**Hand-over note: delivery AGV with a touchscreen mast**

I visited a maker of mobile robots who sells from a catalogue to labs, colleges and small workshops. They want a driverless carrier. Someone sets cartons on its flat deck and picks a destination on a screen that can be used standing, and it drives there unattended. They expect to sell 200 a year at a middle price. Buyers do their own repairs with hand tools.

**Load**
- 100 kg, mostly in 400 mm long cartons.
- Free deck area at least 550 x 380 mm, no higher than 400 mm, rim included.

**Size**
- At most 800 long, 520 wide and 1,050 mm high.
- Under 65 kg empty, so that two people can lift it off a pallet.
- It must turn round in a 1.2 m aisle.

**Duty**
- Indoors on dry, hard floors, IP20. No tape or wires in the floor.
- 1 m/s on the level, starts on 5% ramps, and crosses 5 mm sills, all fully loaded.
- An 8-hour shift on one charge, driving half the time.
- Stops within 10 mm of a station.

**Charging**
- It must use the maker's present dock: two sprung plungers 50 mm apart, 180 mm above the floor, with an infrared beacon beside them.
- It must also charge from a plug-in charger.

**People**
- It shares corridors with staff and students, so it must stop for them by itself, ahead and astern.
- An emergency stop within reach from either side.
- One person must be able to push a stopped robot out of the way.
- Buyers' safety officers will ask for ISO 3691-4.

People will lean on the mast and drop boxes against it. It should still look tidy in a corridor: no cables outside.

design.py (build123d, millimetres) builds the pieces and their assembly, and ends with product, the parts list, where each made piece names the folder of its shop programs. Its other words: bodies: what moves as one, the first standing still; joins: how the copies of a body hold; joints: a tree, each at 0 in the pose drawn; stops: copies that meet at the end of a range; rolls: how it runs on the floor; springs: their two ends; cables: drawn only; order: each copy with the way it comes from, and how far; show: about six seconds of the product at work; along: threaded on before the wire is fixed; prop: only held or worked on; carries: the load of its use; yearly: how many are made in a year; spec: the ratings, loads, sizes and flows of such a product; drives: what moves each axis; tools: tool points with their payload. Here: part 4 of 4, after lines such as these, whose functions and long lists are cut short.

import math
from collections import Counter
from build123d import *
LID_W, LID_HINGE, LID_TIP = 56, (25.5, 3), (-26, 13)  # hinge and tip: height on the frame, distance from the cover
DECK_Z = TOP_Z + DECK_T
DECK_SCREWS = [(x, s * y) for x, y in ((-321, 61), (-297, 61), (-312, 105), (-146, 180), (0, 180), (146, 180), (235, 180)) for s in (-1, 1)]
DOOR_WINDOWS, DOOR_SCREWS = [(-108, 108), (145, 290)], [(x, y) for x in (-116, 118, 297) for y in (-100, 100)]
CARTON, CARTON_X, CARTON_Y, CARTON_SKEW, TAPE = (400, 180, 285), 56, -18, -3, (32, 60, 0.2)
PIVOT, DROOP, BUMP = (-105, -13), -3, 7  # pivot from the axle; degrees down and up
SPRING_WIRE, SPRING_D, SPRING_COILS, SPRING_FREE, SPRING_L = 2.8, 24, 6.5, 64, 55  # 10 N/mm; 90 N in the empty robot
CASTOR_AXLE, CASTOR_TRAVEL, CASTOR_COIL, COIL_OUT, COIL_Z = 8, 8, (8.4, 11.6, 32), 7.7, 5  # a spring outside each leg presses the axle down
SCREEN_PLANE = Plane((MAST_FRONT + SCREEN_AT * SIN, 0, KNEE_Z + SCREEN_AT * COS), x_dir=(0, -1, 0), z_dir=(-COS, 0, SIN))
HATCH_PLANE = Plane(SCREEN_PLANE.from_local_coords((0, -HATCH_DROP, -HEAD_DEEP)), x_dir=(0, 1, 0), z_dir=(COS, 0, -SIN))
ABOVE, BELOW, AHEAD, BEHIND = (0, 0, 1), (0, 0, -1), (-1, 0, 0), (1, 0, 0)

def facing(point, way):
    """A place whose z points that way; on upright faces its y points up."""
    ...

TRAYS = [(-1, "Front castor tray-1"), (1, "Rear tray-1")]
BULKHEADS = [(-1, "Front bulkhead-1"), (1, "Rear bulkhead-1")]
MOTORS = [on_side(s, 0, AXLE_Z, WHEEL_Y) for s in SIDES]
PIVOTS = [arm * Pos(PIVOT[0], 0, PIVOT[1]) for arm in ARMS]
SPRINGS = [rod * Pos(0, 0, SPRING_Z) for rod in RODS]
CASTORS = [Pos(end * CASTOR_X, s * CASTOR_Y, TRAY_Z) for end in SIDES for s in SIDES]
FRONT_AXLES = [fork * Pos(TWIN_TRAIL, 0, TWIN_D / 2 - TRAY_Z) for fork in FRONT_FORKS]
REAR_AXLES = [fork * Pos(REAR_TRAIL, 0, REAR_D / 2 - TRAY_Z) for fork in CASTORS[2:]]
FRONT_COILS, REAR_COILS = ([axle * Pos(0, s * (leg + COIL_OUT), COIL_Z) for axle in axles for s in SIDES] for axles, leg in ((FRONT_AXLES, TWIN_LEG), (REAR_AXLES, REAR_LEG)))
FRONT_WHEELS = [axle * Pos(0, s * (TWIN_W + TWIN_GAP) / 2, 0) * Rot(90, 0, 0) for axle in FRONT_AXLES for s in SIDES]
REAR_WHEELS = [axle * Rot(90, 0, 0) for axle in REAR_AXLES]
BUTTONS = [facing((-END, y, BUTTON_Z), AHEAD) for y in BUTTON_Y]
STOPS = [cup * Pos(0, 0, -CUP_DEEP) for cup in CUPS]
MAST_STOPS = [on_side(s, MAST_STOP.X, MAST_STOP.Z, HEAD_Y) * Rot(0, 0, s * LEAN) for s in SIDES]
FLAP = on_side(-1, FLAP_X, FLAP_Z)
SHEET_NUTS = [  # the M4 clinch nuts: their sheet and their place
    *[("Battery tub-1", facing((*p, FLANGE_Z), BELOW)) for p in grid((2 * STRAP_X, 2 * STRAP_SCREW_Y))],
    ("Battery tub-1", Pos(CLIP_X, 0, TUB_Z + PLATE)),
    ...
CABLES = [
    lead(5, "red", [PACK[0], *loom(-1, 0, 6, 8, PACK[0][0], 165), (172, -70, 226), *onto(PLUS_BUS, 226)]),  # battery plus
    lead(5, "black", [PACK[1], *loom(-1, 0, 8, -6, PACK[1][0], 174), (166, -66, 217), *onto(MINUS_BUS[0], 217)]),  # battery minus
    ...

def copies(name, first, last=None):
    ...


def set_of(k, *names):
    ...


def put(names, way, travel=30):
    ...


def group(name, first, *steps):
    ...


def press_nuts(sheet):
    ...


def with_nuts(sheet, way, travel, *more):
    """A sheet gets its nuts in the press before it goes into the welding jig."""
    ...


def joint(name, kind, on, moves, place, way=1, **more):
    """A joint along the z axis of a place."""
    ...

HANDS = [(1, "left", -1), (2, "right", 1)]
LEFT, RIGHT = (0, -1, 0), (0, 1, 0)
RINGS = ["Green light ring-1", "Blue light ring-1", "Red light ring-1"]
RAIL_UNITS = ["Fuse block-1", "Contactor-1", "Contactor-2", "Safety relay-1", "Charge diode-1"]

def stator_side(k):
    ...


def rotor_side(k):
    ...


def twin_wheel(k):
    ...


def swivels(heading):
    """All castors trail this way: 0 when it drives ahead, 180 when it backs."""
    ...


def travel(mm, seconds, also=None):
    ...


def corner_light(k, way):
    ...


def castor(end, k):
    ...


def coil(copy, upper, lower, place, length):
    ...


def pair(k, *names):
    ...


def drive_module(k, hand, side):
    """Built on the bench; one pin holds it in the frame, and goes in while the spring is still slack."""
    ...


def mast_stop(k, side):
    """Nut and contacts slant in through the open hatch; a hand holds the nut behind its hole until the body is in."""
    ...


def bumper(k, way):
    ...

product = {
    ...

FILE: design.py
    "bodies": {
        "frame": ["Battery tub-1"],
        **{f"{hand} arm": set_of(k, "Rocker arm", "Axle cap") + pair(k, "Pivot bush", "Axle screw, thread lock") + stator_side(k) for k, hand, _ in HANDS},
        **{f"{hand} wheel": rotor_side(k) for k, hand, _ in HANDS},
        **{f"front {hand} fork": set_of(k, "Front castor fork") for k, hand, _ in HANDS},
        **{f"rear {hand} fork": set_of(k, "Rear castor fork") for k, hand, _ in HANDS},
        **{f"{end.lower()} {hand} axle": set_of(k, f"{end} castor axle") for end in ("Front", "Rear") for k, hand, _ in HANDS},
        **{f"twin wheel {k}": twin_wheel(k) for k in (1, 2, 3, 4)},
        **{f"rear {hand} wheel": set_of(k, "Rear castor hub", "Rear castor tyre") for k, hand, _ in HANDS},
        **{f"{hand} stop head": set_of(k, "Stop button head") for k, hand, _ in HANDS},
        **{f"{hand} mast stop head": set_of(k + 2, "Stop button head") for k, hand, _ in HANDS},
        **{f"button cap {k}": set_of(k, "Push button cap") for k in (1, 2, 3)},
        "lid": ["Flap lid-1", "Flap magnet-1", *copies("Flap pin", 1, 2)],
    },
    "joins": [
        # Frame: MAG in a jig; trays, ribs, hoops, side plates, cheeks and tub are welded to the bulkheads full length, the rest is stitched
        *[[a, wall, "weld"] for _, wall in BULKHEADS for a in ("Battery tub-1", "Top plate-1", "Side plate-1", "Driver plate-1", "Deck beam-1", "Deck beam-2")],
        *[[f"{a}-{k}", b, "weld"] for k in (1, 2) for a, b in (("Battery stop", "Battery tub-1"), ("Deck beam", "Top plate-1"), ("Cross tube", "Deck beam-1"), ("Cross tube", "Deck beam-2"))],
        *[[a, b, "weld"] for k, (_, tray), (_, wall) in zip((1, 2), TRAYS, BULKHEADS) for a, b in ((tray, wall), (tray, f"Bumper hoop-{k}"), (f"Bumper hoop-{k}", wall))],
        *[[rib, b, "weld"] for k, (_, tray), (_, wall) in zip((1, 2), TRAYS, BULKHEADS) for rib in pair(k, "Tray rib") for b in (tray, wall)],
        *[[cheek, b, "weld"] for cheek in copies("Pivot cheek", 1, 4) for b in ("Battery tub-1", "Front bulkhead-1")],
        ["Slot filler-1", "Front bulkhead-1", "weld"],
        *[[a, b, "weld"] for a in ("Mast post-1", "Cross tube-1") for b in ("Post packer-1", "Top plate-1")],
        # Covers, deck and mast: TIG, ground flush where it shows
        *[[a, "Front cover-1", "weld"] for a in ("Slot floor-1", "Front band-1")],
        *[[a, "Front band-1", "weld"] for a in ("Slot ceiling-1", "Cover ledge-1")],
        ["Slot floor-1", "Slot ceiling-1", "weld"],
        *[[a, "Rear cover-1", "weld"] for a in ("Cover ledge-2", "Stop cup wall-1", "Stop cup wall-2")],
        *[[f"Stop cup floor-{k}", f"Stop cup wall-{k}", "weld"] for k in (1, 2)],
        ["Deck rim-1", "Deck-1", "weld"], ["Pull cup-1", "Deck door-1", "weld"],
        *[[a, "Mast band-1", "weld"] for a in ("Mast front-1", "Mast back-1", "Mast doubler-1")],
        *[[nut, tray, "press"] for k, (_, tray) in enumerate(TRAYS) for nut in copies("Castor nut", 8 * k + 1, 8 * k + 8)],
        *[[pin, f"Bumper rail-{k}", "press"] for k in (1, 2) for pin in pair(k, "Rail pin")],
        *[[f"Clinch nut-{k}", sheet, "press"] for k, sheet in enumerate(2 * ["Front cover-1"] + 4 * ["Rear cover-1"] + 4 * ["Mast back-1"] + 2 * ["Rear shelf-1"], 1)],
        *[[f"Sheet nut-{k}", sheet, "press"] for k, (sheet, _) in enumerate(SHEET_NUTS, 1)],
        *[[f"Rivet nut-{k}", "Mast post-1", "crimp"] for k in (1, 2, 3, 4)],  # set by folding its neck behind the wall
        *[[f"Pivot bush-{k}", f"Rocker arm-{(k + 1) // 2}", "press"] for k in (1, 2, 3, 4)],
        *[[f"Droop pad-{k}", f"Droop rod-{k}", "press"] for k in (1, 2)],
        *[[f"Flap pin-{k}", "Flap lid-1", "press"] for k in (1, 2)],
        *[[f"Lens tape-{k}", other, "glue"] for k in range(1, 9) for other in ("Front band-1" if k <= 4 else "Rear cover-1", f"Corner lens-{(k + 1) // 2}")],
        *[[f"LED strip-{k}", f"Corner lens-{k}", "glue"] for k in (1, 2, 3, 4)],  # clear silicone
        *[[f"Safety edge-{k}", f"Bumper rail-{k}", "snap"] for k in (1, 2)],
        *[[a, "DIN rail-1", "snap"] for a in RAIL_UNITS],
        ["Main switch-1", "Front cover-1", "snap"], ["Door seal-1", "Deck door-1", "press"],
        ["Battery pad-1", "Battery tub-1", "glue"], ["Flap magnet-1", "Flap lid-1", "glue"],
        *[[a, b, "glue"] for k in (1, 2) for a, b in ((f"Strap foam-{k}", f"Battery strap-{k}"), (f"Screen pad-{k}", "Mast front-1"))],
        *[[light, f"Push button body-{k}", "press"] for k, light in enumerate(RINGS, 1)],  # the buttons come with their rings fitted
        *[[f"Carton-{k}", under, "rests"] for k in (1, 2) for under in ("Deck-1", "Deck door-1")],
    ],
    "joints": [
        *[joint(f"{hand} suspension", "hinge", "frame", f"{hand} arm", PIVOTS[k - 1] * Rot(90, 0, 0), range=[DROOP, BUMP]) for k, hand, _ in HANDS],  # 0 when empty on a level floor
        *[joint(f"{hand} drive", "hinge", f"{hand} arm", f"{hand} wheel", MOTORS[k - 1], -side) for k, hand, side in HANDS],
        *[joint(f"front {hand} swivel", "hinge", "frame", f"front {hand} fork", CASTORS[k - 1]) for k, hand, _ in HANDS],
        *[joint(f"rear {hand} swivel", "hinge", "frame", f"rear {hand} fork", CASTORS[k + 1]) for k, hand, _ in HANDS],
        *[joint(f"{end} {hand} travel", "slide", f"{end} {hand} fork", f"{end} {hand} axle", axles[k - 1], range=[0, CASTOR_TRAVEL])
          for end, axles in (("front", FRONT_AXLES), ("rear", REAR_AXLES)) for k, hand, _ in HANDS],
        *[joint(f"twin roll {k}", "hinge", "front left axle" if k <= 2 else "front right axle", f"twin wheel {k}", FRONT_WHEELS[k - 1]) for k in (1, 2, 3, 4)],
        *[joint(f"rear {hand} roll", "hinge", f"rear {hand} axle", f"rear {hand} wheel", REAR_WHEELS[k - 1]) for k, hand, _ in HANDS],
        *[joint(f"{hand} stop", "slide", "frame", f"{hand} stop head", STOPS[k - 1], -1, range=[0, 5]) for k, hand, _ in HANDS],  # it latches, and a twist frees it
        *[joint(f"{hand} mast stop", "slide", "frame", f"{hand} mast stop head", MAST_STOPS[k - 1], -1, range=[0, 5]) for k, hand, _ in HANDS],
        *[joint(f"button {k}", "slide", "frame", f"button cap {k}", BUTTONS[k - 1], -1, range=[0, 3]) for k in (1, 2, 3)],
        joint("flap", "hinge", "frame", "lid", FLAP * facing((0, *LID_HINGE), AHEAD), range=[0, 102], holds_by="hand"),  # held open by hand or plug, and shut by its magnet
    ],
    "stops": [{"joint": f"{hand} suspension", "at": angle, "between": set_of(k, "Rocker arm", other)}
              for k, hand, _ in HANDS for angle, other in ((BUMP, "Rubber buffer"), (DROOP, "Droop pad"))],
    "springs": [
        *[coil(f"Drive spring-{k}", "frame", f"{hand} arm", SPRINGS[k - 1], SPRING_L) for k, hand, _ in HANDS],
        *[coil(f"{end.title()} castor spring-{n}", f"{end} {hand} fork", f"{end} {hand} axle", coils[n - 1], CASTOR_COIL[2])
          for end, coils in (("front", FRONT_COILS), ("rear", REAR_COILS)) for k, hand, _ in HANDS for n in (2 * k - 1, 2 * k)],
    ],
    # The frame stands on four sprung castors and sinks 8 mm under a full load, so each drive tyre carries 160 N empty and 270 to 325 N loaded.
    # Starting loaded on a 5% slope asks 6.3 N m a wheel. A 5 mm step from rest asks 4.1 N m empty and 10.2 N m loaded, and a grip of 0.43 at most.
    # A full load's centre lies between 90 ahead of the axle and 230 behind it; every sill is taken ahead at 0.2 m/s.
    # Backing at 0.1 m/s it stops in 26 mm, delay included, within the ultrasonic field of 250. From its creep of 0.02 m/s it stops in 4.2 mm;
    # the safety edge switches after 2 mm and gives 5 more.
    "drives": [{"joint": f"{hand} drive", "by": set_of(k, "Motor stator", "Motor rotor"), "rated": 7, "peak": 14, "speed": 790, "brake": True} for k, hand, _ in HANDS],
    "tools": [{"on": "Deck door-1", "at": [CARTON_X, 0, DECK_Z], "payload_kg": 100}],
    "carries": [{"on": ["Deck-1", "Deck door-1"], "newtons": 1000}],
    "rolls": {"along": list(AHEAD), "wheels": [*[[f"{hand} drive", f"Drive tyre-{k}"] for k, hand, _ in HANDS], *[[f"rear {hand} roll", f"Rear castor tyre-{k}"] for k, hand, _ in HANDS],
                                               *[[f"twin roll {k}", f"Front castor tyre-{k}"] for k in (1, 2, 3, 4)]]},
    "cables": CABLES,
    # Weldments are coated before their fittings go on, and the covers get their clinch nuts before they are welded
    "order": [
        {"put": ["Battery tub-1"]}, *press_nuts("Battery tub-1"), put(copies("Battery stop", 1, 2), ABOVE, 70),
        *with_nuts("Front bulkhead-1", AHEAD, 80), put(copies("Pivot cheek", 2, 3), BELOW, 110), put(["Pivot cheek-1", "Pivot cheek-4"], BELOW, 110),
        *with_nuts("Rear bulkhead-1", BEHIND, 80), put(["Side plate-1", "Driver plate-1"], ABOVE, 260),
        *with_nuts("Front castor tray-1", AHEAD, 30, put(copies("Castor nut", 1, 8), ABOVE)),
        *with_nuts("Rear tray-1", BEHIND, 30, put(copies("Castor nut", 9, 16), ABOVE)), put(copies("Tray rib", 1, 4), ABOVE), put("Slot filler-1", AHEAD),
        *with_nuts("Bumper hoop-1", BELOW, 50), *with_nuts("Bumper hoop-2", BELOW, 50),
        put(copies("Deck beam", 1, 2), ABOVE, 50), put(copies("Cross tube", 1, 2), ABOVE), put("Post packer-1", AHEAD), put("Mast post-1", AHEAD), *with_nuts("Top plate-1", ABOVE, 180),
        put(copies("Grommet", 1, 3), AHEAD), put(copies("Grommet", 4, 7), BEHIND), put(copies("Grommet", 8, 9), ABOVE), put(copies("Rivet nut", 1, 4), BEHIND),
        put("Power socket-1", BEHIND, 50), put("Socket nut-1", AHEAD), put("Loom socket-1", BEHIND, 50), put("Socket nut-2", AHEAD),
        put(["Loom socket-2", *copies("Antenna coupler", 1, 2)], AHEAD, 60), put(["Socket nut-3", *copies("Coupler nut", 1, 2)], BEHIND),

        put(copies("Droop rod", 1, 2), ABOVE, 115), put(copies("Rod nut", 1, 2), BELOW, 115),
        put(copies("Buffer post", 1, 2), BELOW, 110), put(copies("Post screw, thread lock", 1, 2), ABOVE), *[put(set_of(k, "Buffer stud", "Rubber buffer"), BELOW) for k in (1, 2)],
        *[put(pair(k, "Preload nut"), BELOW, 115) for k in (1, 2)],
        *[put(copies(name, 1, 2), BELOW, 115) for name in ("Spring seat", "Drive spring")],  # the frame lies on its side for the running gear
        *[step for hand in HANDS for step in drive_module(*hand)],
        *[put(copies(name, 1, 2), BELOW) for name in ("Droop pad", "Droop washer", "Droop nut")],
        *[put(castor(end, k), BELOW, 60) for end in ("Front", "Rear") for k in (1, 2)],
        put(copies("Castor screw, thread lock", 1, 16), BELOW, 110),

        put("Battery pad-1", ABOVE, 240), put("Battery-1", ABOVE, 240),
        *[step for k in (1, 2) for step in (group(f"strap {k}", f"Battery strap-{k}", put(f"Strap foam-{k}", BELOW, 150)), put(f"@strap {k}", ABOVE, 180))],
        put(copies("Strap screw, thread lock", 1, 4), ABOVE), *[put(name, BELOW) for name in ("Clip standoff-1", "Cable clip-1", "Clip screw, thread lock-1")],
        put(copies("Shelf standoff", 1, 8), ABOVE),
        group("front electronics", "Front shelf-1", *press_nuts("Front shelf-1"), put(["Computer-1", "Radio-1", "Converter-1", "Control converter-1"], ABOVE),
              put(copies("Unit screw, thread lock", 1, 10), ABOVE)),
        group("rear electronics", "Rear shelf-1", *press_nuts("Rear shelf-1"), put(copies("Clinch nut", 11, 12), AHEAD),
              put("Dock block-1", BEHIND), put(copies("Dock screw", 1, 2) + copies("Dock contact", 1, 2), BEHIND), *[put(copies(name, 1, 2), AHEAD) for name in ("Contact back nut", "Ring terminal", "Contact nut")],
              put([*copies("Ultrasonic sensor", 1, 2), "Dock receiver-1", "Brake release switch-1"], BEHIND, 40), put([*copies("Sensor nut", 1, 3), "Key switch nut-1"], AHEAD),
              put(["Precharge resistor-1", "Braking resistor-1"], AHEAD), put(copies("Resistor screw, thread lock", 1, 4), ABOVE),
              put("DIN rail-1", ABOVE), put(copies("Unit screw, thread lock", 11, 12), ABOVE), put(RAIL_UNITS, ABOVE),
              put(copies("Board standoff", 1, 6), ABOVE), put("Control board-1", ABOVE), put(copies("Board screw", 1, 6), ABOVE)),
        put("@front electronics", AHEAD, 200), put("@rear electronics", BEHIND, 200), put(copies("Shelf screw, thread lock", 1, 8), ABOVE),
        put("Loudspeaker-1", LEFT, 50), put(copies("Speaker screw, thread lock", 1, 4), LEFT), put("Servo driver-1", RIGHT, 50), put(copies("Driver screw, thread lock", 1, 4), RIGHT),
        group("scanner", "Lidar bracket-1", put(["Lidar-1", "Lidar window-1"], ABOVE), put(copies("Lidar screw, thread lock", 1, 4), BELOW)),
        put("@scanner", BELOW, 190), put(copies("Bracket screw, thread lock", 1, 4), BELOW),

        group("lid", "Flap lid-1", put("Flap magnet-1", RIGHT)),
        group("nose", "Front cover-1", put("Slot floor-1", BEHIND, 260), put("Front band-1", ABOVE), put("Slot ceiling-1", BEHIND, 260), put("Cover ledge-1", ABOVE),
              put(copies("Clinch nut", 1, 2), RIGHT), *[step for k, _, side in HANDS for step in corner_light(k, (1, -side, 0))],
              *[put(set_of(k, "Push button body", "Push button cap") + [light], AHEAD, 45) for k, light in enumerate(RINGS, 1)], put(copies("Push button nut", 1, 3), BEHIND, 45),
              put(["Charge socket-1", "Main switch-1"], LEFT), put("Charge socket nut-1", RIGHT),
              put("Flap frame-1", LEFT), put(copies("Flap screw", 1, 2), LEFT), put("@lid", LEFT), put("Flap pin-1", AHEAD), put("Flap pin-2", BEHIND)),
        put("Power plug-1", AHEAD), put("Loom plug-1", AHEAD), put("@nose", AHEAD, 270),  # the wired nose is plugged in, then slid home
        group("tail", "Rear cover-1", put("Cover ledge-2", ABOVE), *[put(f"{name}-{k}", (0, -side, 0)) for k, _, side in HANDS for name in ("Stop cup wall", "Stop cup floor")],
              put(copies("Clinch nut", 3, 4), RIGHT), put(copies("Clinch nut", 5, 6), LEFT),
              *[step for k, _, side in HANDS for step in (
                  *corner_light(k + 2, (-1, -side, 0)),
                  put(set_of(k, "Stop button body", "Stop button head"), (0, side, 0), 50), put(f"Stop button nut-{k}", (0, -side, 0)), put(f"Stop button contacts-{k}", (0, -side, 0)),
                  put(f"Antenna-{k}", (0, side, 0)), put(copies("Antenna screw", 2 * k - 1, 2 * k), (0, side, 0)))]),
        put("@tail", BEHIND, 270), put("Loom plug-2", BEHIND),
        *[step for k, _, side in HANDS for step in (put(f"Centre panel-{k}", (0, side, 0)), put(copies("Cover screw, thread lock", 4 * k - 3, 4 * k) + copies("Panel screw, thread lock", 4 * k - 3, 4 * k), (0, side, 0)))],
        *bumper(1, AHEAD), *bumper(2, BEHIND),
        put(["Rail screw, thread lock-1", "Rail screw, thread lock-4"], LEFT), put(copies("Rail screw, thread lock", 2, 3), RIGHT),

        group("deck", "Deck-1", put("Deck rim-1", ABOVE)), put("@deck", ABOVE, 180), put(copies("Deck screw, thread lock", 1, len(DECK_SCREWS)), ABOVE),
        group("door", "Deck door-1", put("Pull cup-1", BELOW)), put("@door", ABOVE), put(copies("Door screw, thread lock", 1, len(DOOR_SCREWS)), ABOVE), put("Door seal-1", ABOVE),
        group("mast back", "Mast back-1", put(copies("Clinch nut", 7, 10), SCREEN_PLANE.z_dir)),
        group("mast", "Mast front-1", put("Mast band-1", BEHIND, 150), put("Mast doubler-1", BEHIND), put("@mast back", BEHIND, 150),
              *mast_stop(3, -1), *mast_stop(4, 1),
              put("Touchscreen-1", SCREEN_PLANE.z_dir, 40),
              *[put(names, HATCH_PLANE.z_dir, 60) for names in (copies("Screen pad", 1, 2), "Screen clamp-1", copies("Screen screw", 1, 4), "Mast hatch-1", copies("Hatch screw, thread lock", 1, 4))]),
        put("@mast", ABOVE, 170), put(copies("Mast screw, thread lock", 1, 4), BEHIND),
        *[put(set_of(k, "Carton", "Carton tape"), ABOVE) for k in (1, 2)],
    ],
    "show": [
        {"move": {"button 1": 3}, "seconds": 0.3}, {"light": True, "move": {"button 1": 0}, "seconds": 0.3},  # start
        travel(60, 0.6, swivels(0)), travel(1000, 2),
        {"move": {"button 2": 3}, "seconds": 0.3}, {"move": {"button 2": 0}, "seconds": 0.2},  # delivery confirmed
        travel(930, 1.1, swivels(180)), travel(880, 0.8),  # it backs toward its dock
        {"move": {"left stop": 5, "flap": 90}, "seconds": 0.6},  # stopped, and opened for charging
    ],
    "spec": {"grams": 51000, "size": [708, 468, 917], "volts": 25.6, "watts": 110, "run_hours": 8, "ip": 20},
}
